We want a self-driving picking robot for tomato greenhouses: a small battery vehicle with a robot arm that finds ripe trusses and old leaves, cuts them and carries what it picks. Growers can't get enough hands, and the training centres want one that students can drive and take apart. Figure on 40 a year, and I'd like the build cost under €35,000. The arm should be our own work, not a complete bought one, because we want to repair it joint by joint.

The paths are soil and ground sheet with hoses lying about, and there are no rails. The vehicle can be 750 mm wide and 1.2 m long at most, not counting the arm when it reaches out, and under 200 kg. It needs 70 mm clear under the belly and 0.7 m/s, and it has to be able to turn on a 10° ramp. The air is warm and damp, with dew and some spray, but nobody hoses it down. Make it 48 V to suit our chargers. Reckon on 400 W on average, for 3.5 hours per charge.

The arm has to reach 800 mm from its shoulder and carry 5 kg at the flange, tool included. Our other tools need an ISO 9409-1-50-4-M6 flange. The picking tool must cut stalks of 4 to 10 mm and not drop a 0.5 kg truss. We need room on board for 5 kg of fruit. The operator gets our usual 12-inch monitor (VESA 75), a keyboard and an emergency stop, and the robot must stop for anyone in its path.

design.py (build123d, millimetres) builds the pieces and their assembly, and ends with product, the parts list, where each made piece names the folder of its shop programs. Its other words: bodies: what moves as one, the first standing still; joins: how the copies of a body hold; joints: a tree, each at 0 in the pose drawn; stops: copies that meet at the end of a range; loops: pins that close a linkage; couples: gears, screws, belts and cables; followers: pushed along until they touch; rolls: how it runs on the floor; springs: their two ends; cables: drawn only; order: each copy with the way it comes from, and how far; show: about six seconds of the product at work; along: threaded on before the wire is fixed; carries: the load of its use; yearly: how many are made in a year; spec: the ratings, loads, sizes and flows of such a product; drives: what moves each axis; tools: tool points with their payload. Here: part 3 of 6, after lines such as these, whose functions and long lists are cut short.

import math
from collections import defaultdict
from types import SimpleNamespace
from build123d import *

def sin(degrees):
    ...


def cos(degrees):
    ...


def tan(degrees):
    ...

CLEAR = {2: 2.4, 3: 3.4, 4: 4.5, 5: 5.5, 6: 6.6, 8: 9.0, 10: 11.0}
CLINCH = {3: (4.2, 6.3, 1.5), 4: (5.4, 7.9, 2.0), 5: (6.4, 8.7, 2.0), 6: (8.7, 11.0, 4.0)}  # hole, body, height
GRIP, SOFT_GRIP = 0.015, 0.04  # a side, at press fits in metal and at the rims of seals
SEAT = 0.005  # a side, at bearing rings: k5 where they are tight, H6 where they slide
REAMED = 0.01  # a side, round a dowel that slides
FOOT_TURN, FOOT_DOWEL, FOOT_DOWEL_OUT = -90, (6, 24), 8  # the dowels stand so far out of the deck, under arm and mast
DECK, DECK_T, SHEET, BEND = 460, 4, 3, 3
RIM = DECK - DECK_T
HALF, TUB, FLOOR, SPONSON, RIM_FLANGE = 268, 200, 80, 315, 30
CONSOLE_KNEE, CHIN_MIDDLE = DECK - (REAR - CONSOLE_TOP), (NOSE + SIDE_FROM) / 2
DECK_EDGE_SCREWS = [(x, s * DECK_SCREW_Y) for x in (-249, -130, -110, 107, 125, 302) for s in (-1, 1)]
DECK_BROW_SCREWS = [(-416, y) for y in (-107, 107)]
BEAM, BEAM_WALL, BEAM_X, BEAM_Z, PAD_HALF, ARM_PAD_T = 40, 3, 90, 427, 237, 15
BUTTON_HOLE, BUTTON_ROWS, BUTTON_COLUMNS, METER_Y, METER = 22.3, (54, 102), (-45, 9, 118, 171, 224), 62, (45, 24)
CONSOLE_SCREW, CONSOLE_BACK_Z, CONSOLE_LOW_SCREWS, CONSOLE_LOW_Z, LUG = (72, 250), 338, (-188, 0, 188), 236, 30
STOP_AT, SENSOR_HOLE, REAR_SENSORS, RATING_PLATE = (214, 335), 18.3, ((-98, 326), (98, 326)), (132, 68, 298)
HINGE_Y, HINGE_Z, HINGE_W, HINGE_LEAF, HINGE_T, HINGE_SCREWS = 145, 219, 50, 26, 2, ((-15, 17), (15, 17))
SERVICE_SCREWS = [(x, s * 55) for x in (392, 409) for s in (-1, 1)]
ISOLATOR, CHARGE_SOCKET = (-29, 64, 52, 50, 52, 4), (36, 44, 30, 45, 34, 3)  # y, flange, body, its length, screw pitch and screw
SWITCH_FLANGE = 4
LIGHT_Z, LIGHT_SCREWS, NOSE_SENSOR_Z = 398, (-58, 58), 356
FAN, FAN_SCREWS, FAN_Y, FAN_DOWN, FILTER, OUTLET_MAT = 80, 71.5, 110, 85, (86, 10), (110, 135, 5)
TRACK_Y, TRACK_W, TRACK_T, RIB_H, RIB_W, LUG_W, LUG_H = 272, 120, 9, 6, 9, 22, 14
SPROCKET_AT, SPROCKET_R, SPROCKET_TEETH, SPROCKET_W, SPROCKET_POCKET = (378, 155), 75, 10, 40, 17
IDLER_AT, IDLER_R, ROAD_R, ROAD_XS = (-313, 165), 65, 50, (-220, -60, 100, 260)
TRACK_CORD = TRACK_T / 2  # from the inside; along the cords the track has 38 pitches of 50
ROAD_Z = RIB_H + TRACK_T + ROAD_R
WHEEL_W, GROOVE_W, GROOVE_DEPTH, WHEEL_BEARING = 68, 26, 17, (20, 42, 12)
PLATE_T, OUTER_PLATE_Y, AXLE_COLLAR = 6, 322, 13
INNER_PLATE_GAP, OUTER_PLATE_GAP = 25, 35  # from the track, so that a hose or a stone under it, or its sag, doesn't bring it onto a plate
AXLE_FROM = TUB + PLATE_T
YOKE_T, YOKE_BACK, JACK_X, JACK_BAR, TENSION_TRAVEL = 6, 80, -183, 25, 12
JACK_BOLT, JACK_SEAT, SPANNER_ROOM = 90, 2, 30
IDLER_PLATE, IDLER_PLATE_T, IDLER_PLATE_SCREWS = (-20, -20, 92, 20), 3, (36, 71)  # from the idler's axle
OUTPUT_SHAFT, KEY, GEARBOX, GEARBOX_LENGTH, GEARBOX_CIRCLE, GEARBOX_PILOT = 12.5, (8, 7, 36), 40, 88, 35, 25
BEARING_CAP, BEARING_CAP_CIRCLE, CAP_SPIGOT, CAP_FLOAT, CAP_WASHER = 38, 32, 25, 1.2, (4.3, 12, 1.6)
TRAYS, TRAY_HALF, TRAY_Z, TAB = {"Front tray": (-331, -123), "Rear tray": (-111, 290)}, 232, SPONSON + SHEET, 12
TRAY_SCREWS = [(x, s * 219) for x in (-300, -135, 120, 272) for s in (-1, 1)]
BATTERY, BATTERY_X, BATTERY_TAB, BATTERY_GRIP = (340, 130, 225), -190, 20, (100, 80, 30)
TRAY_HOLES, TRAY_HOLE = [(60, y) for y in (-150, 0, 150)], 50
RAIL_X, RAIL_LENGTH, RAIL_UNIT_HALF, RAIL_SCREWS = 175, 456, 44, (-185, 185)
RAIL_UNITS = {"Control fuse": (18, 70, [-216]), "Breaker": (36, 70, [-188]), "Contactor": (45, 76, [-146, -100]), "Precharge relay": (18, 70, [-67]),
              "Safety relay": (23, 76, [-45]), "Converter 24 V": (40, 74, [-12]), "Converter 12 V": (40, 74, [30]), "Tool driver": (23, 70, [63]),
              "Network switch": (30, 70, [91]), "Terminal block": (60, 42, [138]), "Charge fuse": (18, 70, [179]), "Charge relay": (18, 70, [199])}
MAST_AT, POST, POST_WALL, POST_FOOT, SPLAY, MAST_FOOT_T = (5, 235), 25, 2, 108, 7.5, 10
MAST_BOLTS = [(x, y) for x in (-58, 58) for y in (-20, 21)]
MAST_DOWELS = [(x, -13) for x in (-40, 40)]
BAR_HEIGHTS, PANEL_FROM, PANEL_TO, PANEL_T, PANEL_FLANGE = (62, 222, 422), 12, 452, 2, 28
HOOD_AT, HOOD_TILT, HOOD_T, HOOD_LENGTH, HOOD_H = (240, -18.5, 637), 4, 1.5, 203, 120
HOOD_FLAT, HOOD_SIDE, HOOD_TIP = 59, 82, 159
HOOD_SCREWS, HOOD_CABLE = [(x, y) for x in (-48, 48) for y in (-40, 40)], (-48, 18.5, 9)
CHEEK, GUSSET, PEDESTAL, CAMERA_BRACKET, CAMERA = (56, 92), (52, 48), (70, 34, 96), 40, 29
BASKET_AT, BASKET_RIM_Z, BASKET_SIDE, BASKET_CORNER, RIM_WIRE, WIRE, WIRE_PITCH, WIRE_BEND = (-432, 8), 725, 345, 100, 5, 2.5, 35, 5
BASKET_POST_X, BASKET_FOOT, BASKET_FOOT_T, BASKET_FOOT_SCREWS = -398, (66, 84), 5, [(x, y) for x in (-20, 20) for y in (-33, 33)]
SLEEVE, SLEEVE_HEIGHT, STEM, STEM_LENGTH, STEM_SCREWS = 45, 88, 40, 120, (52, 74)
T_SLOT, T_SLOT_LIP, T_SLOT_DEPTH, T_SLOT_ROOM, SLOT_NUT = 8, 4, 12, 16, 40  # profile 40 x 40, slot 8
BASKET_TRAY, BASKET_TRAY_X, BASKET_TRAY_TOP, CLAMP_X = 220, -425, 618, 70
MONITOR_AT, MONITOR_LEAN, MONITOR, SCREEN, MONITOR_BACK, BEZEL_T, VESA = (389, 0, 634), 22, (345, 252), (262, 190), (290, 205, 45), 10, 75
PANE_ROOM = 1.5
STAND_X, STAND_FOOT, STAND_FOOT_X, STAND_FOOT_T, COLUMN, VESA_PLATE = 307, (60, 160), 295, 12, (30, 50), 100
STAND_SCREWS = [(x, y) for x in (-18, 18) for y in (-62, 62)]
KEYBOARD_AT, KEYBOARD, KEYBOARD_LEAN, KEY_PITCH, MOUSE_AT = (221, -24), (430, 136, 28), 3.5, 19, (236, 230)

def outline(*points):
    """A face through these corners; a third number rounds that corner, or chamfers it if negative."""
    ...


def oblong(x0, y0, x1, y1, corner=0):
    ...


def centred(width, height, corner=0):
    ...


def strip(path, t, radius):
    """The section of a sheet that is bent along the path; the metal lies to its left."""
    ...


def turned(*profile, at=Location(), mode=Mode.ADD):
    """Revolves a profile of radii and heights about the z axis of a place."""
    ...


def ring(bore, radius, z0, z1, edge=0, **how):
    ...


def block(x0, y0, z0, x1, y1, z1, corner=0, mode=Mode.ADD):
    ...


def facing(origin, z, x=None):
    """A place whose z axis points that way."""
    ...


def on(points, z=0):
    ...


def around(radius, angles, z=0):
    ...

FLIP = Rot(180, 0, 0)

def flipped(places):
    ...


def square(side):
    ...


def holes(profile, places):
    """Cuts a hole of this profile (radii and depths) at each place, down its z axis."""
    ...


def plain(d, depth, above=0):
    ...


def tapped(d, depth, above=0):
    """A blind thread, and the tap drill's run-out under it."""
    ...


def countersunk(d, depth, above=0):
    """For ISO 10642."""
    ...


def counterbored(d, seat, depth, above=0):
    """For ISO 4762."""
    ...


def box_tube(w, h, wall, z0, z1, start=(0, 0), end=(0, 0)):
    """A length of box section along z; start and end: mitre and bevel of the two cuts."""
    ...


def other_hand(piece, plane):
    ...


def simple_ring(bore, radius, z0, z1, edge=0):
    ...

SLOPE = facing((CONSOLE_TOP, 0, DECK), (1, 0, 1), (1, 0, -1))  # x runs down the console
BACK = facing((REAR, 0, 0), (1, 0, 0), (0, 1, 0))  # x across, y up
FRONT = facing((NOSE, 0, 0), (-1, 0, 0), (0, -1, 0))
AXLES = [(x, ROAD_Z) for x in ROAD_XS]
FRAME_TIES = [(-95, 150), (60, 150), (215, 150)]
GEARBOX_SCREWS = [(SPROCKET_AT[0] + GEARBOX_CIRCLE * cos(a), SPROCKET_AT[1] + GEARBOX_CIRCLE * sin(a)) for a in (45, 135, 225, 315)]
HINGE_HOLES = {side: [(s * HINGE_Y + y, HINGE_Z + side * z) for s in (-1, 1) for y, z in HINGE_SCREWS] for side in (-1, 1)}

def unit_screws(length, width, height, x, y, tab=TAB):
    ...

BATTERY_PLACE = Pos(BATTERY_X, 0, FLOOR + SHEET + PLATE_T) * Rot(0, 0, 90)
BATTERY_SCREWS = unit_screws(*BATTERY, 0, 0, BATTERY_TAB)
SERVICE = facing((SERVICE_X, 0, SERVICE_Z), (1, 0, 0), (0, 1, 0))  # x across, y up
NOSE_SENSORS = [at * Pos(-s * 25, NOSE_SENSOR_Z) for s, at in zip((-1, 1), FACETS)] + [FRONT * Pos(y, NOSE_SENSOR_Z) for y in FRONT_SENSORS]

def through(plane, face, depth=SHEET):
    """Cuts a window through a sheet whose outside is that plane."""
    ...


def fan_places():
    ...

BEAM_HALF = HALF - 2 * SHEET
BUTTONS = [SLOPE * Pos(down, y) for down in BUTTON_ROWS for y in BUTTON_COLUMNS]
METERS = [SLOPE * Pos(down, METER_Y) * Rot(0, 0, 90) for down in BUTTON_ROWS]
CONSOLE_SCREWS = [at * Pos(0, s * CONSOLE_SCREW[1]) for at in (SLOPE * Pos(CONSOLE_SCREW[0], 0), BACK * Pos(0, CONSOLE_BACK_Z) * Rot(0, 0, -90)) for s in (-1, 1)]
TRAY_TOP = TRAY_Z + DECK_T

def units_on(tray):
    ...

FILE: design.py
# ---------------------------------------------------------------- bought equipment of the hull


def make_flanged_unit(length, width, height, screw=4, fins=False, tab=TAB):
    """A case on a base plate with a tab at each end."""
    with BuildPart() as part:
        block(-length / 2 - tab, -width / 2, 0, length / 2 + tab, width / 2, SHEET, 3)
        block(-length / 2, -width / 2, SHEET, length / 2, width / 2, height, 2)
        holes(plain(CLEAR[screw], SHEET), on(unit_screws(length, width, height, 0, 0, tab), SHEET))
        if fins:
            with BuildSketch(Plane.XY.offset(height)):
                with GridLocations(0, 12, 1, int(width / 12) - 1):
                    Rectangle(length, 7)
            extrude(amount=-10, mode=Mode.SUBTRACT)
    return part.part


def make_battery():
    """With two sunk handles in its top."""
    length, width, depth = BATTERY_GRIP
    with BuildPart() as part:
        add(make_flanged_unit(*BATTERY, screw=5, tab=BATTERY_TAB))
        for s in (-1, 1):
            top = Pos(s * BATTERY[0] / 4, 0, BATTERY[2])
            through(top, centred(length, width, 10), depth)
            extrude(top * centred(length, 18), -8)
    return part.part


def panel_device(device):
    """A square flange with four screws, and a round body behind it."""
    _, flange, body, length, pitch, screw = device
    extrude(centred(flange, flange, 5), SWITCH_FLANGE)
    ring(0, body / 2, -length, 0, 1)
    holes(plain(CLEAR[screw], SWITCH_FLANGE), on(square(pitch), SWITCH_FLANGE))


def make_isolator():
    """Its handle has an eye for a padlock."""
    with BuildPart() as part:
        panel_device(ISOLATOR)
        ring(0, 26, SWITCH_FLANGE, 12, 1)
        block(-7, -26, 12, 7, 26, 32, 5)
        holes(plain(7, 14), [facing((7, 15, 22), (1, 0, 0))])
    return part.part


def make_charge_socket():
    with BuildPart() as part:
        panel_device(CHARGE_SOCKET)
        ring(14, 17, SWITCH_FLANGE, 22, 0.5)
        holes(plain(5, 14), on([(-6, 0), (6, 0)], SWITCH_FLANGE))
        holes(plain(1.6, 8), on([(-3, 8), (3, 8)], SWITCH_FLANGE))
    return part.part


def make_din_rail():
    """EN 60715, 35 x 7.5."""
    with BuildPart() as part:
        extrude(Plane.XZ * strip([(-17.5, 6.5), (-13.5, 6.5), (-13.5, 0), (13.5, 0), (13.5, 6.5), (17.5, 6.5)], 1, 0.5), RAIL_LENGTH / 2, both=True)
        holes(plain(CLEAR[4], 1), on([(0, y) for y in RAIL_SCREWS], 1))
    return part.part


def make_rail_unit(width, height):
    hook = [(17.1, 1), (RAIL_UNIT_HALF, 1), (RAIL_UNIT_HALF, 0.6 * height), (24, 0.6 * height), (24, height)]
    catch = [(17.6, 7.5), (17.6, 6.45), (17.1, 6.45)]
    right = catch + hook
    with BuildPart() as part:
        extrude(Plane.XZ * outline(*right, *[(-x, z) for x, z in right[::-1]]), width / 2, both=True)
    return part.part


def make_fan():
    with BuildPart() as part:
        block(-FAN / 2, -FAN / 2, 0, FAN / 2, FAN / 2, 25, 4)
        ring(15, FAN / 2 - 2, 3, 25, mode=Mode.SUBTRACT)
        with BuildSketch():
            Circle(FAN / 2 - 2)
            Circle(15, mode=Mode.SUBTRACT)
            Rectangle(FAN, 4, mode=Mode.SUBTRACT)
            Rectangle(4, FAN, mode=Mode.SUBTRACT)
        extrude(amount=3, mode=Mode.SUBTRACT)
        holes(plain(CLEAR[4], 25), on(square(FAN_SCREWS), 25))
    return part.part


def make_fan_filter():
    """On the outside of the belly; its lid snaps off for a new mat, and is drawn in one with the frame."""
    side, height = FILTER
    with BuildPart() as part:
        block(-side / 2, -side / 2, 0, side / 2, side / 2, height, 5)
        holes(counterbored(4, height - SHEET, height), on(square(FAN_SCREWS), height))
        for k in range(-3, 4):
            through(Pos(10 * k, 0, height), centred(7, 74 - 2.5 * k * k, 2), height)
    return part.part


def make_outlet_mat():
    """Over the slots of the chin, it keeps spray out while the fans stand."""
    length, width, thick = OUTLET_MAT
    with BuildPart() as part:
        extrude(centred(length, width, 5), thick)
    return part.part


def make_button():
    with BuildPart() as part:
        turned((0, -34), (8, -34), (8, -18), (11, -18), (11, 0), (12.5, 0), (12.5, 2.5, -1), (8.5, 2.5), (8.5, 1.5), (8, 1.5), (8, 3.2, -0.6), (0, 3.2))
    return part.part


def make_stop_button():
    with BuildPart() as part:
        turned((0, -45), (10.5, -45), (10.5, -18), (11, -18), (11, 0), (14.5, 0), (14.5, 12, -1), (9, 12), (9, 20), (17, 20), (17, 31, 5), (0, 32))
    return part.part


def make_range_sensor():
    with BuildPart() as part:
        turned((0, -28), (9, -28), (9, 0), (12, 0), (12, 5, -1.5), (8, 5), (8, 4), (0, 4))
    return part.part


def make_meter():
    w, h = METER[0] / 2, METER[1] / 2
    with BuildPart() as part:
        block(-w - 2, -h - 2, 0, w + 2, h + 2, 2, 1)
        block(-w + 0.2, -h + 0.2, -20, w - 0.2, h - 0.2, 0, 1)
        for s in (-1, 1):
            extrude(Plane.XZ * outline((s * (w - 1), -SHEET), (s * (w + 0.5), -SHEET), (s * (w - 1), -12)), 4, both=True)
        block(-w + 3, -h + 3, 1.5, w - 3, h - 3, 2, mode=Mode.SUBTRACT)
    return part.part


def make_light_bar():
    with BuildPart() as part:
        block(-66, -13, 0, 66, 13, 3, 4)
        extrude(Plane.YZ * outline((-13, 3), (13, 3), (13, 17, 7), (-13, 17, 7)), 51, both=True)
        holes(plain(CLEAR[3], 3), on([(x, 0) for x in LIGHT_SCREWS], 3))
    return part.part


def make_rating_plate():
    with BuildPart() as part:
        extrude(centred(*RATING_PLATE[:2], 3), 0.5)
    return part.part


def hinge_leaf(side, knuckles):
    """About the pin, which runs along x; the leaf lies 4 behind it."""
    with BuildPart() as part:
        extrude(Pos(0, 0, -4) * outline((-HINGE_W / 2, side * 4.3), (HINGE_W / 2, side * 4.3), (HINGE_W / 2, side * HINGE_LEAF, 3),
                                        (-HINGE_W / 2, side * HINGE_LEAF, 3)), HINGE_T)
        for x0, x1 in knuckles:
            ring(0 if side > 0 else 2.05, 3.9, x0, x1, at=Rot(0, 90, 0))
            block(x0, min(side * 2.1, side * 5), -4, x1, max(side * 2.1, side * 5), -4 + HINGE_T)
        if side > 0:
            ring(0, 2, -HINGE_W / 2, HINGE_W / 2, at=Rot(0, 90, 0))
        holes(plain(CLEAR[3], HINGE_T), on([(x, side * y) for x, y in HINGE_SCREWS], -4 + HINGE_T))
    return part.part


def make_fixed_leaf():
    return hinge_leaf(1, [(-HINGE_W / 2, -10), (10, HINGE_W / 2)])


def make_moving_leaf():
    return hinge_leaf(-1, [(-9.8, 9.8)])


def make_grommet(hole, wall, pierced=()):
    """Open, or closed and pierced for cables that it grips."""
    r, bore = hole / 2, 0 if pierced else hole / 2 - 1.5
    with BuildPart() as part:
        turned((bore, 2.5), (r + 2, 2.5, 1.5), (r + 2, 0), (r, 0), (r, -wall), (r + 0.8, -wall), (r - 0.5, -wall - 2.5), (bore, -wall - 2.5))
        for x, y, d in pierced:
            holes(plain(d, wall + 5), [Pos(x, y, 2.5)])
    return part.part


# ---------------------------------------------------------------- running gear; wheels turn about z, with z = 0 in the track's middle

TRACK_WHEELS = [(*SPROCKET_AT, SPROCKET_R), (*IDLER_AT, IDLER_R), (ROAD_XS[0], ROAD_Z, ROAD_R), (ROAD_XS[-1], ROAD_Z, ROAD_R)]


def wrap(grow):
    """The way round the wheels, so far outside their treads."""
    def touch(a, b):
        angle = math.atan2(b[1] - a[1], b[0] - a[0]) - math.acos((a[2] - b[2]) / math.dist(a[:2], b[:2]))
        return Vector(math.cos(angle), math.sin(angle))

    with BuildLine() as line:
        for k, wheel in enumerate(TRACK_WHEELS):
            after = TRACK_WHEELS[(k + 1) % len(TRACK_WHEELS)]
            come, go, centre = touch(TRACK_WHEELS[k - 1], wheel), touch(wheel, after), Vector(*wheel[:2])
            ThreePointArc(*[centre + way * (wheel[2] + grow) for way in (come, (come + go).normalized(), go)])
            Line(centre + go * (wheel[2] + grow), Vector(*after[:2]) + go * (after[2] + grow))
    return line.wire()


def track_stations(per_lug):
    """Places along the inside of the track, with y outward, counted from the sprocket's rearmost point."""
    way, radius = wrap(TRACK_CORD), SPROCKET_R + TRACK_CORD
    count = per_lug * round(way.length / (2 * math.pi * radius / SPROCKET_TEETH))
    start = way.param_at_point((SPROCKET_AT[0] + radius, SPROCKET_AT[1], 0))
    spots = [((start + k / count) % 1) for k in range(count)]
    return [Plane(way @ u, x_dir=-(way % u), z_dir=(0, 0, 1)).location * Pos(0, -TRACK_CORD) for u in spots]


def make_track():
    rib = outline((-RIB_W / 2 - 1, TRACK_T - 1), (RIB_W / 2 + 1, TRACK_T - 1), (RIB_W / 2 - 1, TRACK_T + RIB_H), (-RIB_W / 2 + 1, TRACK_T + RIB_H))
    lug = outline((-14, 3), (-14, 0), (-6, -LUG_H), (6, -LUG_H), (14, 0), (14, 3))
    with BuildPart() as part:
        with BuildSketch():
            add(Face(wrap(TRACK_T), [wrap(0)]))
            with Locations(*track_stations(2)):
                add(rib)
        extrude(amount=TRACK_W / 2, both=True)
        with BuildSketch():  # like a belt's teeth, the lugs that are in mesh are left undrawn
            with Locations(*[at for at in track_stations(1) if (at.position - Vector(*SPROCKET_AT)).length > SPROCKET_R + LUG_H + 8]):
                add(lug)
        extrude(amount=LUG_W / 2, both=True)
    return part.part


def tread(radius):
    half, groove = WHEEL_W / 2, GROOVE_W / 2
    return [(radius, -half, -1.5), (radius, -groove), (radius - GROOVE_DEPTH, -groove), (radius - GROOVE_DEPTH, groove), (radius, groove), (radius, half, -1.5)]


def wheel(radius):
    """The outer rings turn under the load, so their seats are N7, which stays tight to 60 C."""
    half, seat = WHEEL_W / 2, WHEEL_BEARING[1] / 2 - 2 * SEAT
    floor = half - WHEEL_BEARING[2]
    with BuildPart() as part:
        turned((seat - 3, -floor), (seat, -floor), (seat, -half, -0.6), *tread(radius), (seat, half, -0.6), (seat, floor), (seat - 3, floor))
    return part.part


def make_road_wheel():
    return wheel(ROAD_R)


def make_idler():
    return wheel(IDLER_R)


AXLE_IN, AXLE_OUT = AXLE_FROM - TRACK_Y, OUTER_PLATE_Y - TRACK_Y


def make_axle():
    r = WHEEL_BEARING[0] / 2 - 0.005
    with BuildPart() as part:
        turned((0, AXLE_IN), (AXLE_COLLAR, AXLE_IN, -0.5), (AXLE_COLLAR, -WHEEL_W / 2), (r, -WHEEL_W / 2), (r, AXLE_OUT, -0.8), (0, AXLE_OUT))
        holes(tapped(8, 18), [Pos(0, 0, AXLE_OUT), Pos(0, 0, AXLE_IN) * FLIP])
    return part.part


def make_axle_spacer():
    return simple_ring(WHEEL_BEARING[0] / 2 + 0.1, AXLE_COLLAR, WHEEL_W / 2 + 0.3, AXLE_OUT, 0.5)


def make_frame_tie():
    with BuildPart() as part:
        ring(0, AXLE_COLLAR, AXLE_IN, AXLE_OUT, 0.5)
        holes(tapped(8, 18), [Pos(0, 0, AXLE_OUT), Pos(0, 0, AXLE_IN) * FLIP])
    return part.part


SPROCKET_HUB = SPROCKET_W / 2
SPROCKET_POCKETS = around(SPROCKET_R + 1, range(0, 360, 360 // SPROCKET_TEETH), SPROCKET_HUB)
SPROCKET_WINDOWS = around(37, range(36, 360, 72), SPROCKET_HUB)
CAP_BEARING = OUTER_PLATE_Y - TRACK_Y - 8


def sprocket_blank():
    bore = OUTPUT_SHAFT + 0.01
    with BuildPart() as part:
        turned((bore, -SPROCKET_HUB, -0.6), (SPROCKET_R, -SPROCKET_HUB, -1.5), (SPROCKET_R, SPROCKET_HUB, -1.5), (bore, SPROCKET_HUB, -0.6))
    return part.part


def make_sprocket():
    """A star wheel; the track's lugs lie in its pockets."""
    with BuildPart() as part:
        add(sprocket_blank())
        block(0, -KEY[0] / 2, -SPROCKET_HUB, OUTPUT_SHAFT + 3.3, KEY[0] / 2, SPROCKET_HUB, mode=Mode.SUBTRACT)  # DIN 6885
        holes(plain(2 * SPROCKET_POCKET, SPROCKET_W), SPROCKET_POCKETS)
        holes(plain(24, SPROCKET_W), SPROCKET_WINDOWS)
    return part.part


def make_sprocket_spacer():
    return simple_ring(WHEEL_BEARING[0] / 2 + 0.1, OUTPUT_SHAFT + 0.9, SPROCKET_HUB, CAP_BEARING, 0.3)


def key_slot(tight=0):
    with BuildSketch(Plane.YZ.offset(OUTPUT_SHAFT - 4)) as sketch:
        SlotOverall(KEY[2], KEY[0] - tight, rotation=90)
    return sketch.sketch


def make_key():
    with BuildPart() as part:
        extrude(key_slot(), KEY[1])
    return part.part


GEARBOX_FACE = TUB - SHEET - TRACK_Y
GEARBOX_THREADS = around(GEARBOX_CIRCLE, (45, 135, 225, 315), GEARBOX_FACE)


def make_track_gearmotor():
    """A right-angle planetary gear, with the motor, its brake and its encoder lying along -x."""
    corner = GEARBOX_FACE - GEARBOX_LENGTH
    along = Pos(0, 0, corner) * Rot(0, -90, 0)
    with BuildPart() as part:
        turned((16, GEARBOX_FACE + 3), (GEARBOX_PILOT, GEARBOX_FACE + 3, -0.5), (GEARBOX_PILOT, GEARBOX_FACE), (GEARBOX, GEARBOX_FACE),
               (GEARBOX, corner + GEARBOX), (0, corner + GEARBOX), (0, GEARBOX_FACE - 30), (16, GEARBOX_FACE - 30))
        block(-GEARBOX, -GEARBOX, corner - GEARBOX, GEARBOX, GEARBOX, corner + GEARBOX, 3)
        extrude(along * Pos(0, 0, GEARBOX) * centred(2 * GEARBOX, 2 * GEARBOX, -9), 150)
        ring(0, GEARBOX - 4, GEARBOX + 150, GEARBOX + 195, 3, at=along)
        holes(plain(6, 14), GEARBOX_THREADS)
    return part.part


def make_track_output_shaft():
    journal, end = WHEEL_BEARING[0] / 2, CAP_BEARING + WHEEL_BEARING[2]
    with BuildPart() as part:
        turned((0, GEARBOX_FACE - 29.9), (15.95, GEARBOX_FACE - 29.9), (15.95, -SPROCKET_HUB), (OUTPUT_SHAFT, -SPROCKET_HUB),
               (OUTPUT_SHAFT, SPROCKET_HUB - 1, -0.6), (journal, SPROCKET_HUB - 1), (journal, end, -0.8), (0, end))
        extrude(key_slot(2 * GRIP), KEY[1], mode=Mode.SUBTRACT)
    return part.part


CAP_SCREWS = around(BEARING_CAP_CIRCLE, (45, 135, 225, 315))


def make_bearing_cap():
    """Slides over the bearing and floats in the outer plate, so that it takes its place from the shaft before it is screwed tight."""
    face, seat, floor = AXLE_OUT + PLATE_T, WHEEL_BEARING[1] / 2 + SEAT, CAP_BEARING + WHEEL_BEARING[2]
    with BuildPart() as part:
        turned((seat, CAP_BEARING, -0.6), (CAP_SPIGOT, CAP_BEARING, -0.6), (CAP_SPIGOT, face), (BEARING_CAP, face), (BEARING_CAP, face + 4, -0.5),
               (0, face + 4), (0, floor + 2), (seat - 3, floor + 2), (seat - 3, floor), (seat, floor))
        holes(plain(4 + 2 * CAP_FLOAT, 4), [Pos(0, 0, face + 4) * p for p in CAP_SCREWS])
    return part.part


def track_plate(gap, bore):
    """What both plates of a track share; x and y are the robot's x and z."""
    x, z = IDLER_AT
    extrude(Face(wrap(-gap)), PLATE_T, dir=(0, 0, 1))
    holes(plain(CLEAR[8], PLATE_T), on(AXLES + FRAME_TIES + [(JACK_X, z)], PLATE_T))
    through(Pos(x, z, PLATE_T), centred(2 * TENSION_TRAVEL + CLEAR[8], CLEAR[8], CLEAR[8] / 2), PLATE_T)
    holes(plain(bore, PLATE_T), on([SPROCKET_AT], PLATE_T))


def make_inner_plate():
    with BuildPart() as part:
        track_plate(INNER_PLATE_GAP, 2 * GEARBOX_PILOT + 0.2)
        holes(plain(CLEAR[6], PLATE_T), on(GEARBOX_SCREWS, PLATE_T))
    return part.part

def make_outer_plate():
    with BuildPart() as part:
        track_plate(OUTER_PLATE_GAP, 2 * (CAP_SPIGOT + CAP_FLOAT))
        holes(plain(4, PLATE_T), [Pos(*SPROCKET_AT, PLATE_T) * p for p in CAP_SCREWS])
        holes(plain(5, PLATE_T), on([(IDLER_AT[0] + x, IDLER_AT[1]) for x in IDLER_PLATE_SCREWS], PLATE_T))
        # Open at the top, over lock nut and bolt head: a spanner swings 60 degrees in it
        through(Pos(0, IDLER_AT[1], PLATE_T), oblong(JACK_X + JACK_BAR / 2 - 1, -SPANNER_ROOM, FRAME_TIES[0][0] - 22, IDLER_R, 4), PLATE_T)
    return part.part


def make_idler_plate():
    """Moves with the idler's axle and covers its slot; two screws lock it once the track is tight."""
    with BuildPart() as part:
        extrude(oblong(*IDLER_PLATE, 5), IDLER_PLATE_T)
        holes(plain(CLEAR[8], IDLER_PLATE_T), [Pos(0, 0, IDLER_PLATE_T)])
        for x in IDLER_PLATE_SCREWS:
            through(Pos(x, 0, IDLER_PLATE_T), centred(2 * TENSION_TRAVEL + CLEAR[5], CLEAR[5], CLEAR[5] / 2), IDLER_PLATE_T)
    return part.part


def make_yoke():
    """Straddles the idler and bears on its axle; the jack bolt's tip centres it in a countersink."""
    half = WHEEL_W / 2 + 2 + YOKE_T
    with BuildPart() as part:
        extrude(Plane.XZ * strip([(-8, -half), (YOKE_BACK, -half), (YOKE_BACK, half), (-8, half)], YOKE_T, YOKE_T), 21, both=True)
        extrude(oblong(-40, -AXLE_COLLAR - 0.1, AXLE_COLLAR, AXLE_COLLAR + 0.1, AXLE_COLLAR + 0.1), half, both=True, mode=Mode.SUBTRACT)
        holes([(4 + JACK_SEAT, 0), (3.25, JACK_SEAT + 0.75), (3.25, YOKE_T)], [facing((YOKE_BACK, 0, 0), (1, 0, 0))])
    return part.part


JACK_THREAD = [facing((JACK_BAR / 2, 0, 0), (1, 0, 0))]


def make_jack_bar():
    with BuildPart() as part:
        block(-JACK_BAR / 2, -JACK_BAR / 2, AXLE_IN, JACK_BAR / 2, JACK_BAR / 2, AXLE_OUT)
        holes(tapped(8, 18), [Pos(0, 0, AXLE_OUT), Pos(0, 0, AXLE_IN) * FLIP])
        holes(plain(10, JACK_BAR), JACK_THREAD)
    return part.part


# ---------------------------------------------------------------- mast and hoods


def post_x(z):
    return POST_FOOT + z * tan(SPLAY)


POST_TOP = HOOD_AT[2] - HOOD_AT[1] * tan(HOOD_TILT) - SHEET / cos(HOOD_TILT)
POST_LENGTH = (POST_TOP - MAST_FOOT_T) / cos(SPLAY)
POST_BEVEL = math.degrees(math.atan(tan(HOOD_TILT) / cos(SPLAY)))
POST_CABLE_AT, POST_CABLE_HOLE = 24, 13


def post_place(side):
    return Pos(side * post_x(MAST_FOOT_T), 0, MAST_FOOT_T) * Rot(0, side * SPLAY, 0)


def make_rear_post():
    with BuildPart() as part:
        box_tube(POST, POST, POST_WALL, 0, POST_LENGTH, (SPLAY, 0), (SPLAY, POST_BEVEL))
        holes(plain(POST_CABLE_HOLE, POST_WALL), [facing((-POST / 2, 0, POST_CABLE_AT), (-1, 0, 0))])
    return part.part


def make_front_post():
    return other_hand(make_rear_post(), Plane.YZ)


def bar_half(z):
    return post_x(z) - POST / 2 / cos(SPLAY)


def make_mast_bar(z):
    """Its x axis points up the mast."""
    with BuildPart() as part:
        box_tube(POST, POST, POST_WALL, -bar_half(z), bar_half(z), (-SPLAY, 0), (SPLAY, 0))
        holes(plain(3.5, POST_WALL), [facing((-POST / 2, 0, 0), (-1, 0, 0))])  # vent for welding
    return part.part


def make_mast_foot():
    with BuildPart() as part:
        block(-POST_FOOT - 18, -29, 0, POST_FOOT + 18, 30, MAST_FOOT_T, 5)
        holes(plain(CLEAR[6], MAST_FOOT_T), on(MAST_BOLTS, MAST_FOOT_T))
        holes(plain(FOOT_DOWEL[0] + 2 * REAMED, MAST_FOOT_T), on(MAST_DOWELS, MAST_FOOT_T))
    return part.part


def make_mast_panel():
    """Flat, with y up the mast; both edges are folded away from the arm."""
    height, edge = (PANEL_TO - PANEL_FROM) / cos(SPLAY), post_x(PANEL_FROM) + POST / 2 + 6
    fold = strip([(-20, 0), (0, 0), (0, -PANEL_FLANGE)][::-1], PANEL_T, PANEL_T)
    with BuildPart() as part:
        right = Pos(edge, PANEL_FROM) * Rot(0, 0, -SPLAY)
        extrude(right * (Plane.XZ * fold), -height)
        mirror(about=Plane.YZ)
        corners = [(right * Pos(-20, y)).position for y in (0, height)]
        extrude(outline(*[(p.X, p.Y) for p in corners], *[(-p.X, p.Y) for p in corners[::-1]]), -PANEL_T)
    return part.part


def make_cheek():
    w, rise = CHEEK[0] / 2, CHEEK[0] / 2 * tan(POST_BEVEL)
    with BuildPart() as part:
        extrude(outline((-w, -rise), (-w, -CHEEK[1], 10), (w, -CHEEK[1], 10), (w, rise)), SHEET)
    return part.part


def make_gusset():
    with BuildPart() as part:
        extrude(outline((0, 0), (-GUSSET[1] * tan(SPLAY), -GUSSET[1]), (3 - GUSSET[1] * tan(SPLAY), -GUSSET[1]), (GUSSET[0], -3), (GUSSET[0], 0)),
                SHEET / 2, both=True)
    return part.part


def hood_holes(top, depth, cables):
    holes(plain(CLEAR[4], depth), on(HOOD_SCREWS, top))
    holes(plain(HOOD_CABLE[2], depth), on(cables, top))


def make_hood_seat():
    with BuildPart() as part:
        block(-66, -48, -SHEET, 66, 54, 0, 6)
        hood_holes(0, SHEET, [(s * HOOD_CABLE[0], HOOD_CABLE[1]) for s in (-1, 1)])
    return part.part


HOOD_CHAMFER = HOOD_SIDE - HOOD_FLAT
HOOD_INSIDE = [(HOOD_FLAT, HOOD_T), (-HOOD_FLAT, HOOD_T), (-HOOD_TIP, HOOD_H / 2), (-HOOD_FLAT, HOOD_H - HOOD_T), (HOOD_FLAT, HOOD_H - HOOD_T),
               (HOOD_SIDE, HOOD_H - HOOD_T - HOOD_CHAMFER), (HOOD_SIDE, HOOD_T + HOOD_CHAMFER)]


def make_hood_floor():
    with BuildPart() as part:
        extrude(Plane.XZ * strip(HOOD_INSIDE[:3], HOOD_T, HOOD_T), HOOD_LENGTH / 2, both=True)
        hood_holes(HOOD_T, HOOD_T, [(HOOD_CABLE[0], s * HOOD_CABLE[1]) for s in (-1, 1)])
    return part.part


def make_hood_roof():
    with BuildPart() as part:
        extrude(Plane.XZ * strip(HOOD_INSIDE[2:] + HOOD_INSIDE[:1], HOOD_T, HOOD_T), HOOD_LENGTH / 2, both=True)
    return part.part


def make_hood_back():
    with BuildPart() as part:
        extrude(outline(*[(*p, HOOD_T) for p in HOOD_INSIDE]), HOOD_T / 2, both=True)
    return part.part


PEDESTAL_TOP = HOOD_T + PEDESTAL[1]
BRACKET_SCREWS, CAMERA_SCREWS, BRACKET_Y = [(0, -12), (0, 12)], [(-10, 0), (10, 0)], -2


def make_pedestal():
    w, edge = PEDESTAL[0] / 2 - 2, HOOD_FLAT - 2
    with BuildPart() as part:
        extrude(Plane.XZ * strip([(-edge, HOOD_T), (-w, HOOD_T), (-w, PEDESTAL_TOP - 2), (w, PEDESTAL_TOP - 2), (w, HOOD_T), (edge, HOOD_T)], 2, 2),
                PEDESTAL[2] / 2, both=True)
        holes(plain(CLINCH[4][0], 2), on(HOOD_SCREWS, HOOD_T + 2))
        holes(plain(HOOD_CABLE[2], 2), on([(s * HOOD_CABLE[0], HOOD_CABLE[1]) for s in (-1, 1)], HOOD_T + 2))
        holes(plain(CLEAR[3], 2), on([(x, BRACKET_Y + y) for x, y in BRACKET_SCREWS], PEDESTAL_TOP))
    return part.part


def make_camera_bracket():
    half = CAMERA_BRACKET / 2
    with BuildPart() as part:
        box_tube(CAMERA_BRACKET, CAMERA_BRACKET, 3, -half, half)
        holes(plain(3, 3), [facing((x, -half, z), (0, -1, 0)) for x, z in BRACKET_SCREWS])
        holes(plain(7, 3), [facing((x, -half, z), (0, -1, 0)) for x, z in CAMERA_SCREWS])  # for the key
        holes(plain(CLEAR[3], 3), [facing((x, half, z), (0, 1, 0)) for x, z in CAMERA_SCREWS])
    return part.part


CAMERA_THREADS = flipped(on(CAMERA_SCREWS))


def make_camera():
    lens = Pos(0, -21, CAMERA / 2) * Rot(90, 0, 0)
    with BuildPart() as part:
        block(-CAMERA / 2, -21, 0, CAMERA / 2, 21, CAMERA, 2)
        turned((0, 0), (14, 0), (14, 6), (16, 6), (16, 18), (15, 18), (15, 22), (16, 22), (16, 36), (19, 40), (19, 50), (17, 50), (12, 45), (0, 47), at=lens)
        holes(plain(3, 5), CAMERA_THREADS)
    return part.part


# ---------------------------------------------------------------- basket


def rod(points, d, bend):
    """Wire along corners that are rounded."""
    with BuildPart() as part:
        with BuildLine() as path:
            FilletPolyline(*points, radius=bend)
        with BuildSketch(Plane(points[0], z_dir=Vector(points[1]) - Vector(points[0]))):
            Circle(d / 2)
        sweep(path=path.wire())
    return part.part


def rim_corners():
    half = BASKET_SIDE / 2
    return [(0.1, -half, 0), (half, -half, 0), (half, half, 0), (-half, half, 0), (-half, -half, 0), (-0.1, -half, 0)]


def make_basket_rim():
    return rod(rim_corners(), RIM_WIRE, BASKET_CORNER)


def wire_corners(short, upper):
    """From under the rim, in, down, across the bottom and up again; z = 0 is the rim's middle."""
    end, top = BASKET_SIDE / 2 + 1.5 - 13 * short, -(RIM_WIRE + WIRE) / 2
    bottom = BASKET_TRAY_TOP - BASKET_RIM_Z + WIRE / 2 + WIRE * upper
    half = [(end, 0, top), (end - 22, 0, top), (end - 29, 0, bottom)]
    return [(-x, y, z) for x, y, z in half] + half[::-1]


def make_basket_wire(short, upper):
    return rod(wire_corners(short, upper), WIRE, WIRE_BEND)


def make_basket_foot():
    with BuildPart() as part:
        extrude(centred(*BASKET_FOOT, 6), BASKET_FOOT_T)
        holes(plain(CLEAR[5], BASKET_FOOT_T), on(BASKET_FOOT_SCREWS, BASKET_FOOT_T))
        holes(plain(12, BASKET_FOOT_T), [Pos(0, 0, BASKET_FOOT_T)])  # drain
    return part.part


def stem_screws(half):
    return [facing((0, -half, z), (0, -1, 0)) for z in STEM_SCREWS]


def make_basket_sleeve():
    with BuildPart() as part:
        box_tube(SLEEVE, SLEEVE, 2, BASKET_FOOT_T, SLEEVE_HEIGHT)
        holes(plain(CLEAR[6], 2), stem_screws(SLEEVE / 2))
    return part.part


STEM_TOP = BASKET_TRAY_TOP - DECK_T - DECK
STEM_TOP_SCREWS = square(28)


def t_slot(play=0):
    """Half of a slot in the stem's face at x = STEM / 2, from its mouth to its floor."""
    face, mouth, room = STEM / 2, T_SLOT / 2 - play, T_SLOT_ROOM / 2 - play
    under, floor = face - T_SLOT_LIP, face - T_SLOT_DEPTH + 6 * play
    return [(face - 6 * play, mouth), (under, mouth), (under, room), (floor + room - mouth, room), (floor, mouth)]


def stem_section():
    quarter = [(x, -y) for x, y in t_slot()] + t_slot()[::-1] + [(STEM / 2, STEM / 2 - 2), (STEM / 2 - 2, STEM / 2)]
    return [(round(x * cos(a) - y * sin(a), 3), round(x * sin(a) + y * cos(a), 3)) for a in range(0, 360, 90) for x, y in quarter]


def make_basket_stem():
    """A length of slotted profile; a slot nut clamps it to the sleeve's wall at any height."""
    with BuildPart() as part:
        extrude(Pos(0, 0, STEM_TOP - STEM_LENGTH) * outline(*stem_section()), STEM_LENGTH)
        holes(tapped(4, 10), on(STEM_TOP_SCREWS, STEM_TOP))
    return part.part


SLOT_NUT_THREADS = stem_screws(STEM / 2 - 1.5)


def make_slot_nut():
    half = t_slot(0.25)
    with BuildPart() as part:
        extrude(Pos(0, 0, sum(STEM_SCREWS) / 2) * Rot(0, 0, -90) * outline(*[(x, -y) for x, y in half], *half[::-1]), SLOT_NUT / 2, both=True)
        holes(plain(6, T_SLOT_DEPTH), SLOT_NUT_THREADS)
    return part.part


STEM_Y = (STEM - SLEEVE) / 2 + 2  # drawn against the sleeve's wall
CLAMP_SCREWS = [(BASKET_AT[0] + s * CLAMP_X, BASKET_AT[1] + y) for s in (-1, 1) for y in (-WIRE_PITCH, WIRE_PITCH)]


def make_basket_tray():
    with BuildPart() as part:
        extrude(Pos(BASKET_TRAY_X, BASKET_AT[1]) * centred(BASKET_TRAY, BASKET_TRAY, 8), -DECK_T)
        holes(countersunk(4, DECK_T), on([(BASKET_POST_X + x, STEM_Y + y) for x, y in STEM_TOP_SCREWS]))
        holes(plain(4, DECK_T), on(CLAMP_SCREWS))
    return part.part


def make_basket_clamp():
    with BuildPart() as part:
        extrude(centred(18, 3 * WIRE_PITCH + 14, 4), SHEET)
        holes(plain(CLEAR[4], SHEET), on([(0, -WIRE_PITCH), (0, WIRE_PITCH)], SHEET))
    return part.part


# ---------------------------------------------------------------- monitor, keyboard and mouse

SCREEN_PLACE = facing(MONITOR_AT, (cos(MONITOR_LEAN), 0, sin(MONITOR_LEAN)), (0, 1, 0))
MONITOR_DEPTH = BEZEL_T + MONITOR_BACK[2]
VESA_THREADS = flipped(on(square(VESA), -MONITOR_DEPTH))
COLUMN_RUN = (SCREEN_PLACE * Pos(0, 0, -MONITOR_DEPTH - SHEET)).position - Vector(STAND_X, 0, DECK + STAND_FOOT_T)
COLUMN_LEAN = COLUMN_RUN.get_angle(Vector(0, 0, 1))
COLUMN_MITRES = (COLUMN_LEAN, COLUMN_LEAN + MONITOR_LEAN - 90)
COLUMN_CABLE_AT, COLUMN_CABLE_HOLE, MONITOR_LEADS = 45, 20, [(-2.5, 0, 8), (5, 0, 4)]  # x, y and diameter in the grommet


def make_monitor():
    """VESA 75 at the back."""
    with BuildPart() as part:
        extrude(centred(*MONITOR, 4), -BEZEL_T)
        extrude(Pos(0, 0, -BEZEL_T) * centred(*MONITOR_BACK[:2], 6), -MONITOR_BACK[2], taper=4)
        through(Location(), centred(SCREEN[0] + 2 * PANE_ROOM, SCREEN[1] + 2 * PANE_ROOM), 3)
        holes(plain(4, 8), VESA_THREADS)
        with BuildSketch(Plane.XY.offset(-MONITOR_DEPTH)):
            with Locations((-100, 30), (100, 30)), GridLocations(8, 0, 7, 1):
                Rectangle(3, 80)
        extrude(amount=2, mode=Mode.SUBTRACT)
    return part.part


def make_screen():
    with BuildPart() as part:
        block(-SCREEN[0] / 2, -SCREEN[1] / 2, -3, SCREEN[0] / 2, SCREEN[1] / 2, -2)
    return part.part


def make_stand_foot():
    with BuildPart() as part:
        extrude(centred(*STAND_FOOT, 10), STAND_FOOT_T)
        holes(countersunk(5, STAND_FOOT_T), on(STAND_SCREWS, STAND_FOOT_T))
        through(Pos(STAND_X - STAND_FOOT_X, 0, STAND_FOOT_T), centred(18, 38, 6), STAND_FOOT_T)
    return part.part


def make_stand_column():
    with BuildPart() as part:
        box_tube(*COLUMN, 2, 0, COLUMN_RUN.length, (COLUMN_MITRES[0], 0), (COLUMN_MITRES[1], 0))
        holes(plain(COLUMN_CABLE_HOLE, 2), [facing((0, -COLUMN[1] / 2, COLUMN_CABLE_AT), (0, -1, 0))])
    return part.part


def make_vesa_plate():
    with BuildPart() as part:
        extrude(centred(VESA_PLATE, VESA_PLATE, 8), -SHEET)
        holes(plain(CLEAR[4], SHEET), on(square(VESA)))
    return part.part


def make_keyboard():
    """Long in y; it slopes down toward the console."""
    length, width, height = KEYBOARD
    top = Pos(0, 0, height - 2) * Rot(0, KEYBOARD_LEAN, 0)
    keys = [(row, column, 1) for row in range(6) for column in range(22) if column not in (14, 18) or row == 0]
    keys = [k for k in keys if not (k[0] == 5 and 3 <= k[1] <= 8)] + [(5, 5.5, 6)]
    with BuildPart() as part:
        extrude(top * centred(width, length, 5), -8)
        block(-width / 2 + 14, -length / 2 + 25, 0, width / 2 - 30, length / 2 - 25, height - 8, 8)
        with BuildSketch(Plane(top)):
            for row, column, span in keys:
                with Locations(((row - 2.5) * KEY_PITCH + 3, (column - 10.5) * KEY_PITCH)):
                    Rectangle(KEY_PITCH - 3, span * KEY_PITCH - 3)
        extrude(amount=2)
    return part.part


def make_mouse():
    with BuildPart() as part:
        for z, length, width in ((0, 100, 54), (9, 106, 58), (20, 88, 50), (28, 44, 26)):
            with BuildSketch(Plane.XY.offset(z)):
                Ellipse(length / 2, width / 2)
        loft()
        block(-60, -0.5, 16, -10, 0.5, 30, mode=Mode.SUBTRACT)
    return part.part


# ---------------------------------------------------------------- where each copy goes, and in which order

placed, bodies = defaultdict(list), defaultdict(list, hull=[])
joins, joints, couples, loops, stops, springs, followers, drives, order, cables = [], [], [], [], [], [], [], [], [], []
UP, DOWN = Vector(0, 0, 1), Vector(0, 0, -1)
SCREW_NAMES = {"ISO4762": "Socket screw", "ISO7380": "Button screw", "ISO10642": "Countersunk screw", "ISO4017": "Hexagon bolt", "ISO4026": "Set screw"}
screw_kinds = {}


def way(at, x=0, y=0, z=0):
    """A direction of a place, in the robot's frame."""
    return (at * Pos(x, y, z)).position - at.position


def put(piece, *places, body="hull"):
    first = len(placed[piece]) + 1
    placed[piece] += places
    names = [f"{piece}-{first + k}" for k in range(len(places))]
    bodies[body] += names
    return names


def step(names, comes_from=UP, travel=50):
    return {"put": names, "from": comes_from, "travel": travel}


def fit(steps, piece, places, comes_from=UP, travel=50, body="hull", to=None, by=None):
    """Puts copies of a piece in one step, and joins them to what is there."""
    names = put(piece, *(places if isinstance(places, list) else [places]), body=body)
    steps.append(step(names, comes_from, travel))
    for other in [to] if isinstance(to, str) else to or []:
        joins.extend([name, other, by] for name in names)
    return names if isinstance(places, list) else names[0]


def screw(steps, standard, d, length, places, body="hull", by_way_of=()):
    """Screws that point the same way go in together; by_way_of: the moves that lead on out of a tight place."""
    # In arm, tool, mast and running gear each screw is set with medium threadlocker, which is no join of the list
    piece = f"{SCREW_NAMES[standard]} M{d}x{length}"
    screw_kinds[piece] = f"{standard} M{d}x{length}"
    alike = defaultdict(list)
    for at in places:
        alike[tuple(round(v, 4) for v in way(at, z=1))].append(at)
    for same in alike.values():
        steps.append({"put": put(piece, *same, body=body), "path": [way(same[0], z=length + 2), *by_way_of]})


def group(steps, name, inner, comes_from, travel):
    steps += [{"group": name, "steps": inner}, step([f"@{name}"], comes_from, travel)]


def with_nuts(steps, piece, at, comes_from, clinched=(), welded=(), travel=50):
    """A sheet that gets its nuts on the bench; clinched: their thread and places; welded: the places of nut plates."""
    inner = []
    sheet = fit(inner, piece, at)
    if clinched:
        fit(inner, f"Clinch nut M{clinched[0]}", clinched[1], way(clinched[1][0], z=1), 5, to=sheet, by="press")
    if welded:
        fit(inner, "Nut plate", welded, way(welded[0], z=1), 5, to=sheet, by="weld")
    group(steps, f"{sheet} with nuts", inner, comes_from, travel)
    return sheet


def bearing(steps, size, at, comes_from, inner_body, outer_body, shaft=None, seat=None):
    inner, outer = put(f"Bearing {size} inner ring", at, body=inner_body) + put(f"Bearing {size} outer ring", at, body=outer_body)
    steps.append(step([inner, outer], comes_from, 90))
    joins.extend([ring_, other, "press"] for ring_, other in ((inner, shaft), (outer, seat)) if other)
    return outer


def hinge(name, parent, child, at, **more):
    joints.append({"name": name, "type": "hinge", "on": parent, "moves": child, "at": at.position, "axis": way(at, z=1), **more})


def upright(y):
    """For flat pieces that are drawn in x and z: their thickness runs from this y toward the viewer."""
    return Plane.XZ.offset(-y).location


# Hull weldment: MAG fillets, stitched on the sheet
weld = []
low_screws = [BACK * Pos(y, CONSOLE_LOW_Z) for y in CONSOLE_LOW_SCREWS]
rim_plates = {s: flipped(on([p for p in DECK_EDGE_SCREWS if s * p[1] > 0], RIM - SHEET)) for s in (-1, 1)}
belly = with_nuts(weld, "Belly", Location(), UP, welded=[at * Pos(0, 0, -2 * SHEET) * FLIP for at in low_screws])
fit(weld, "Battery rail", [BATTERY_PLACE * Pos(0, y, -PLATE_T) for _, y in BATTERY_SCREWS[:2]], to=belly, by="weld")
mast_nuts = flipped(on([(MAST_AT[0] + x, MAST_AT[1] + y) for x, y in MAST_BOLTS if y > 0], RIM - SHEET))
right_side = with_nuts(weld, "Right hull side", Location(), Vector(0, 1, 0), (6, mast_nuts), rim_plates[1])
joins.append([right_side, belly, "weld"])
right_frame = fit(weld, "Window frame", upright(HALF - SHEET), Vector(0, -1, 0), 80, to=right_side, by="weld")
beams = fit(weld, "Cross beam", [Pos(s * BEAM_X, 0, BEAM_Z) * Rot(90, 0, 0) for s in (-1, 1)], Vector(0, -1, 0), 80, to=right_frame, by="weld")
left_frame = fit(weld, "Window frame", upright(-BEAM_HALF), Vector(0, -1, 0), 80, to=beams, by="weld")
left_side = with_nuts(weld, "Left hull side", Location(), Vector(0, -1, 0), welded=rim_plates[-1], travel=80)
joins += [[left_side, other, "weld"] for other in (belly, left_frame)]
sides = {1: right_side, -1: left_side}
arm_pad = fit(weld, "Arm pad", Location(), to=beams, by="weld")
chin = fit(weld, "Chin", Location(), Vector(-1, 0, 0), to=[right_side, left_side], by="weld")
nose = fit(weld, "Nose", Location(), Vector(-1, 0, 0), 150, to=[chin, right_side, left_side], by="weld")
basket_nuts = flipped(on([(BASKET_POST_X + x, y) for x, y in BASKET_FOOT_SCREWS], RIM - SHEET))
brow = with_nuts(weld, "Brow", Location(), UP, (5, basket_nuts), flipped(on(DECK_BROW_SCREWS, RIM - SHEET)))
joins.append([brow, nose, "weld"])
for s in (-1, 1):
    fit(weld, "Corner ledge", Pos(0, 0, RIM - SHEET / 2) * Rot(90 - 90 * s, 0, 0), to=[sides[s], nose, brow], by="weld")
for s, at in zip((-1, 1) * 2, CONSOLE_SCREWS):
    fit(weld, "Console lug", at * Pos(0, 0, -SHEET) * Rot(0, 0, 90 - 90 * s), way(at, z=1), to=sides[s], by="weld")
for s in (-1, 1):
    fit(weld, "Inner plate", upright(s * (TUB + PLATE_T / 2) + PLATE_T / 2), Vector(0, s, 0), 100, to=sides[s], by="weld")
order += weld

# Fans and the fittings of the nose
fans = [at * Pos(0, 0, -SHEET) * FLIP for at in fan_places()]
fit(order, "Fan", fans, way(fans[0], z=1), 40)
fit(order, "Fan filter", fan_places(), way(fans[0], z=-1), 20)
screw(order, "ISO7380", 4, 40, [at * p for at in fan_places() for p in on(square(FAN_SCREWS), SHEET)])
fit(order, "Lock nut M4", [at * p for at in fans for p in on(square(FAN_SCREWS), 25)], way(fans[0], z=1), 10)
fit(order, "Outlet mat", Pos(CHIN_MIDDLE, 0, SPONSON + SHEET), Vector(1, 0, 0), 150, to=chin, by="glue")
light_bar = FRONT * Pos(0, LIGHT_Z)
fit(order, "Light bar", light_bar, Vector(-1, 0, 0))
screw(order, "ISO7380", 3, 6, [light_bar * Pos(x, 0, 3) for x in LIGHT_SCREWS])


def panel_part(steps, piece, nut, places):
    fit(steps, piece, places, way(places[0], z=1))
    fit(steps, nut, [at * Pos(0, 0, -SHEET) * FLIP for at in places], way(places[0], z=-1), 44)


for at in NOSE_SENSORS:
    panel_part(order, "Range sensor", "Sensor nut", [at])

# Running gear
WHEEL_WAYS = [(-20, 44), (70, 16), (90, 16), (90, 16), (104, 16)]  # idler and road wheels: which way and how far they lie clear of the lugs
for s, side in ((-1, "left"), (1, "right")):
    out = Vector(0, s, 0)

    def axis(x, z):
        return facing((x, s * TRACK_Y, z), out, (1, 0, 0))

    drive, turning = axis(*SPROCKET_AT), f"{side} sprocket"
    case, shaft = put("Track gearmotor", drive) + put("Track output shaft", drive, body=turning)
    order.append({"put": [case, shaft], "path": [out * -132, Vector(-8, 0, 0), UP * 400]})
    screw(order, "ISO4762", 6, 20, [drive * Pos(0, 0, SHEET + PLATE_T) * p for p in GEARBOX_THREADS])
    fit(order, "Key", drive, Vector(1, 0, 0), 10, turning, shaft, "press")
    sprocket = fit(order, "Sprocket", drive, out, 100, turning)
    fit(order, "Sprocket spacer", drive, out, 40, turning)
    bearing(order, 6004, drive * Pos(0, 0, CAP_BEARING), out, turning, "hull", shaft)
    hinge(turning, "hull", turning, drive)
    drives.append({"joint": turning, "by": [case, shaft], "rated": 65, "peak": 110, "speed": 600, "brake": True})
    # The slack track is hung on the sprocket first; each wheel then goes in inside it, clear of the lugs, and is pushed out onto them
    track = fit(order, "Track", upright(s * TRACK_Y), out, 130)
    idler = axis(*IDLER_AT)
    for k, at in enumerate([idler] + [axis(*p) for p in AXLES]):
        name, inner = f"{side} idler" if at is idler else f"{side} wheel {k}", []
        hub = fit(inner, "Idler" if at is idler else "Road wheel", at, body=name)
        bearing(inner, 6004, at * Pos(0, 0, -WHEEL_W / 2), -out, "hull", name, seat=hub)
        bearing(inner, 6004, at * Pos(0, 0, WHEEL_W / 2 - WHEEL_BEARING[2]), out, "hull", name, seat=hub)
        fit(inner, "Axle", at, -out, 90)
        fit(inner, "Axle spacer", at, out, 20)
        if at is idler:
            fit(inner, "Yoke", at, Vector(1, 0, 0), 90)
        angle, lift = WHEEL_WAYS[k]
        order += [{"group": name, "steps": inner}, {"put": [f"@{name}"], "path": [Vector(cos(angle), 0, sin(angle)) * lift, out * 130]}]
        screw(order, "ISO7380", 8, 20, [at * Pos(0, 0, AXLE_IN - PLATE_T) * FLIP])
        hinge(name, "hull", name, at)
        couples.append({"follows": name, "drive": turning, "between": [hub, sprocket], "belt": track})
    jack, ties, inner = axis(JACK_X, IDLER_AT[1]), [axis(*p) for p in FRAME_TIES], []
    fit(inner, "Jack bar", jack)
    bolt = []
    screw(bolt, "ISO4017", 10, JACK_BOLT, [idler * Pos(YOKE_BACK - JACK_SEAT + JACK_BOLT, 0, 0) * Rot(0, 90, 0)])
    fit(bolt, "Lock nut M10", jack * Pos(JACK_BAR / 2, 0, 0) * Rot(0, 90, 0), Vector(-1, 0, 0), JACK_BOLT)
    group(inner, f"{side} jack bolt", bolt, Vector(1, 0, 0), JACK_BOLT)
    order += [{"group": f"{side} jack", "steps": inner}, {"put": [f"@{side} jack"], "path": [Vector(JACK_SEAT + 1, 0, 0), out * 130]}]
    fit(order, "Frame tie", ties, out, 130)
    screw(order, "ISO7380", 8, 20, [at * Pos(0, 0, AXLE_IN - PLATE_T) * FLIP for at in [jack, *ties]], by_way_of=[-out * 10, UP * 125, Vector(750, 0, 0)])
    fit(order, "Outer plate", upright(s * (OUTER_PLATE_Y + PLATE_T / 2) + PLATE_T / 2), out)
    screw(order, "ISO7380", 8, 20, [at * Pos(0, 0, AXLE_OUT + PLATE_T) for at in [axis(*p) for p in AXLES] + [jack, *ties]])
    slider = idler * Pos(0, 0, AXLE_OUT + PLATE_T)
    fit(order, "Idler plate", slider, out, 20)
    screw(order, "ISO7380", 8, 25, [slider * Pos(0, 0, IDLER_PLATE_T)])
    screw(order, "ISO7380", 5, 10, [slider * Pos(x, 0, IDLER_PLATE_T) for x in IDLER_PLATE_SCREWS])
    fit(order, "Bearing cap", drive, out, 30)
    washers = [drive * Pos(0, 0, AXLE_OUT + PLATE_T + 4) * p for p in CAP_SCREWS]
    fit(order, "Cap washer", washers, out, 10)
    screw(order, "ISO7380", 4, 12, [at * Pos(0, 0, CAP_WASHER[2]) for at in washers])

# Service panel, once the gearmotors are in
order.append({"put": put("Service panel", Location()), "path": [Vector(-8, 0, 0), UP * 400]})
screw(order, "ISO7380", 4, 6, on(SERVICE_SCREWS, FLOOR + 2 * SHEET))
for piece, (y, _, _, _, pitch, size) in (("Isolator", ISOLATOR), ("Charge socket", CHARGE_SOCKET)):
    fit(order, piece, SERVICE * Pos(y, 0), Vector(1, 0, 0), 110)
    screw(order, "ISO7380", size, 8, [SERVICE * Pos(y, 0) * p for p in on(square(pitch), SWITCH_FLANGE)])

# Battery, lowered onto its rails ahead of the beams
fit(order, "Battery", BATTERY_PLACE, UP, 400)
screw(order, "ISO4762", 5, 8, [BATTERY_PLACE * p for p in on(BATTERY_SCREWS, SHEET)], by_way_of=[UP * 400])

# Trays, wired on the bench; the front one is lowered in over the battery, and the rear one is slid in
trays, plates = defaultdict(list), {}
for name in TRAYS:
    plates[name] = fit(trays[name], name, Location())
    for piece, units in units_on(name).items():
        fit(trays[name], piece, on([unit[3:] for unit in units], TRAY_TOP))
        screw(trays[name], "ISO7380", 4, 8, on([p for unit in units for p in unit_screws(*unit)], TRAY_TOP + SHEET))
group(order, "front tray", trays["Front tray"], UP, 200)
tray = trays["Rear tray"]
fit(tray, "Tray grommet", on(TRAY_HOLES, TRAY_TOP), UP, 12, to=plates["Rear tray"], by="snap")
rail = fit(tray, "DIN rail", Pos(RAIL_X, 0, TRAY_TOP))
screw(tray, "ISO7380", 4, 6, on([(RAIL_X, y) for y in RAIL_SCREWS], TRAY_TOP + 1))
for piece, (width, height, ys) in RAIL_UNITS.items():
    fit(tray, piece, on([(RAIL_X, y) for y in ys], TRAY_TOP), UP, 20, to=rail, by="snap")
group(order, "rear tray", tray, Vector(1, 0, 0), 560)
screw(order, "ISO7380", 3, 8, on(TRAY_SCREWS, TRAY_TOP))

# Console, flap and side covers
panel = []
console = fit(panel, "Console", Location())
for colour, k in (("Red", 0), ("Green", 1), ("Blue", 5), ("Amber", 6)):
    panel_part(panel, f"{colour} button", "Button nut", [BUTTONS[k]])
panel_part(panel, "Plain button", "Button nut", BUTTONS[2:5] + BUTTONS[7:])
panel_part(panel, "Stop button", "Button nut", [BACK * Pos(*STOP_AT)])
rear_sensors = [BACK * p for p in on(REAR_SENSORS)]
panel_part(panel, "Range sensor", "Sensor nut", rear_sensors)
fit(panel, "Meter", METERS, way(SLOPE, z=1), 25, to=console, by="snap")
fit(panel, "Rating plate", BACK * Pos(0, RATING_PLATE[2]), Vector(1, 0, 0), 5, to=console, by="glue")
fit(panel, "Console seal", Location(), way(SLOPE, x=-1), 10, to=console, by="glue")
group(order, "console", panel, Vector(1, 0, 0.35).normalized(), 120)
screw(order, "ISO7380", 4, 12, CONSOLE_SCREWS + low_screws)
door, pins = [], [BACK * Pos(s * HINGE_Y, HINGE_Z, 4) for s in (-1, 1)]
fit(door, "Flap", BACK, body="flap")
for at in pins:
    door.append(step(put("Fixed leaf", at) + put("Moving leaf", at, body="flap"), Vector(1, 0, 0), 20))
screw(door, "ISO7380", 3, 6, [BACK * p for p in on(HINGE_HOLES[-1], HINGE_T)], "flap")
group(order, "flap", door, Vector(1, 0, 0), 30)
screw(order, "ISO7380", 3, 8, [BACK * p for p in on(HINGE_HOLES[1], HINGE_T)])
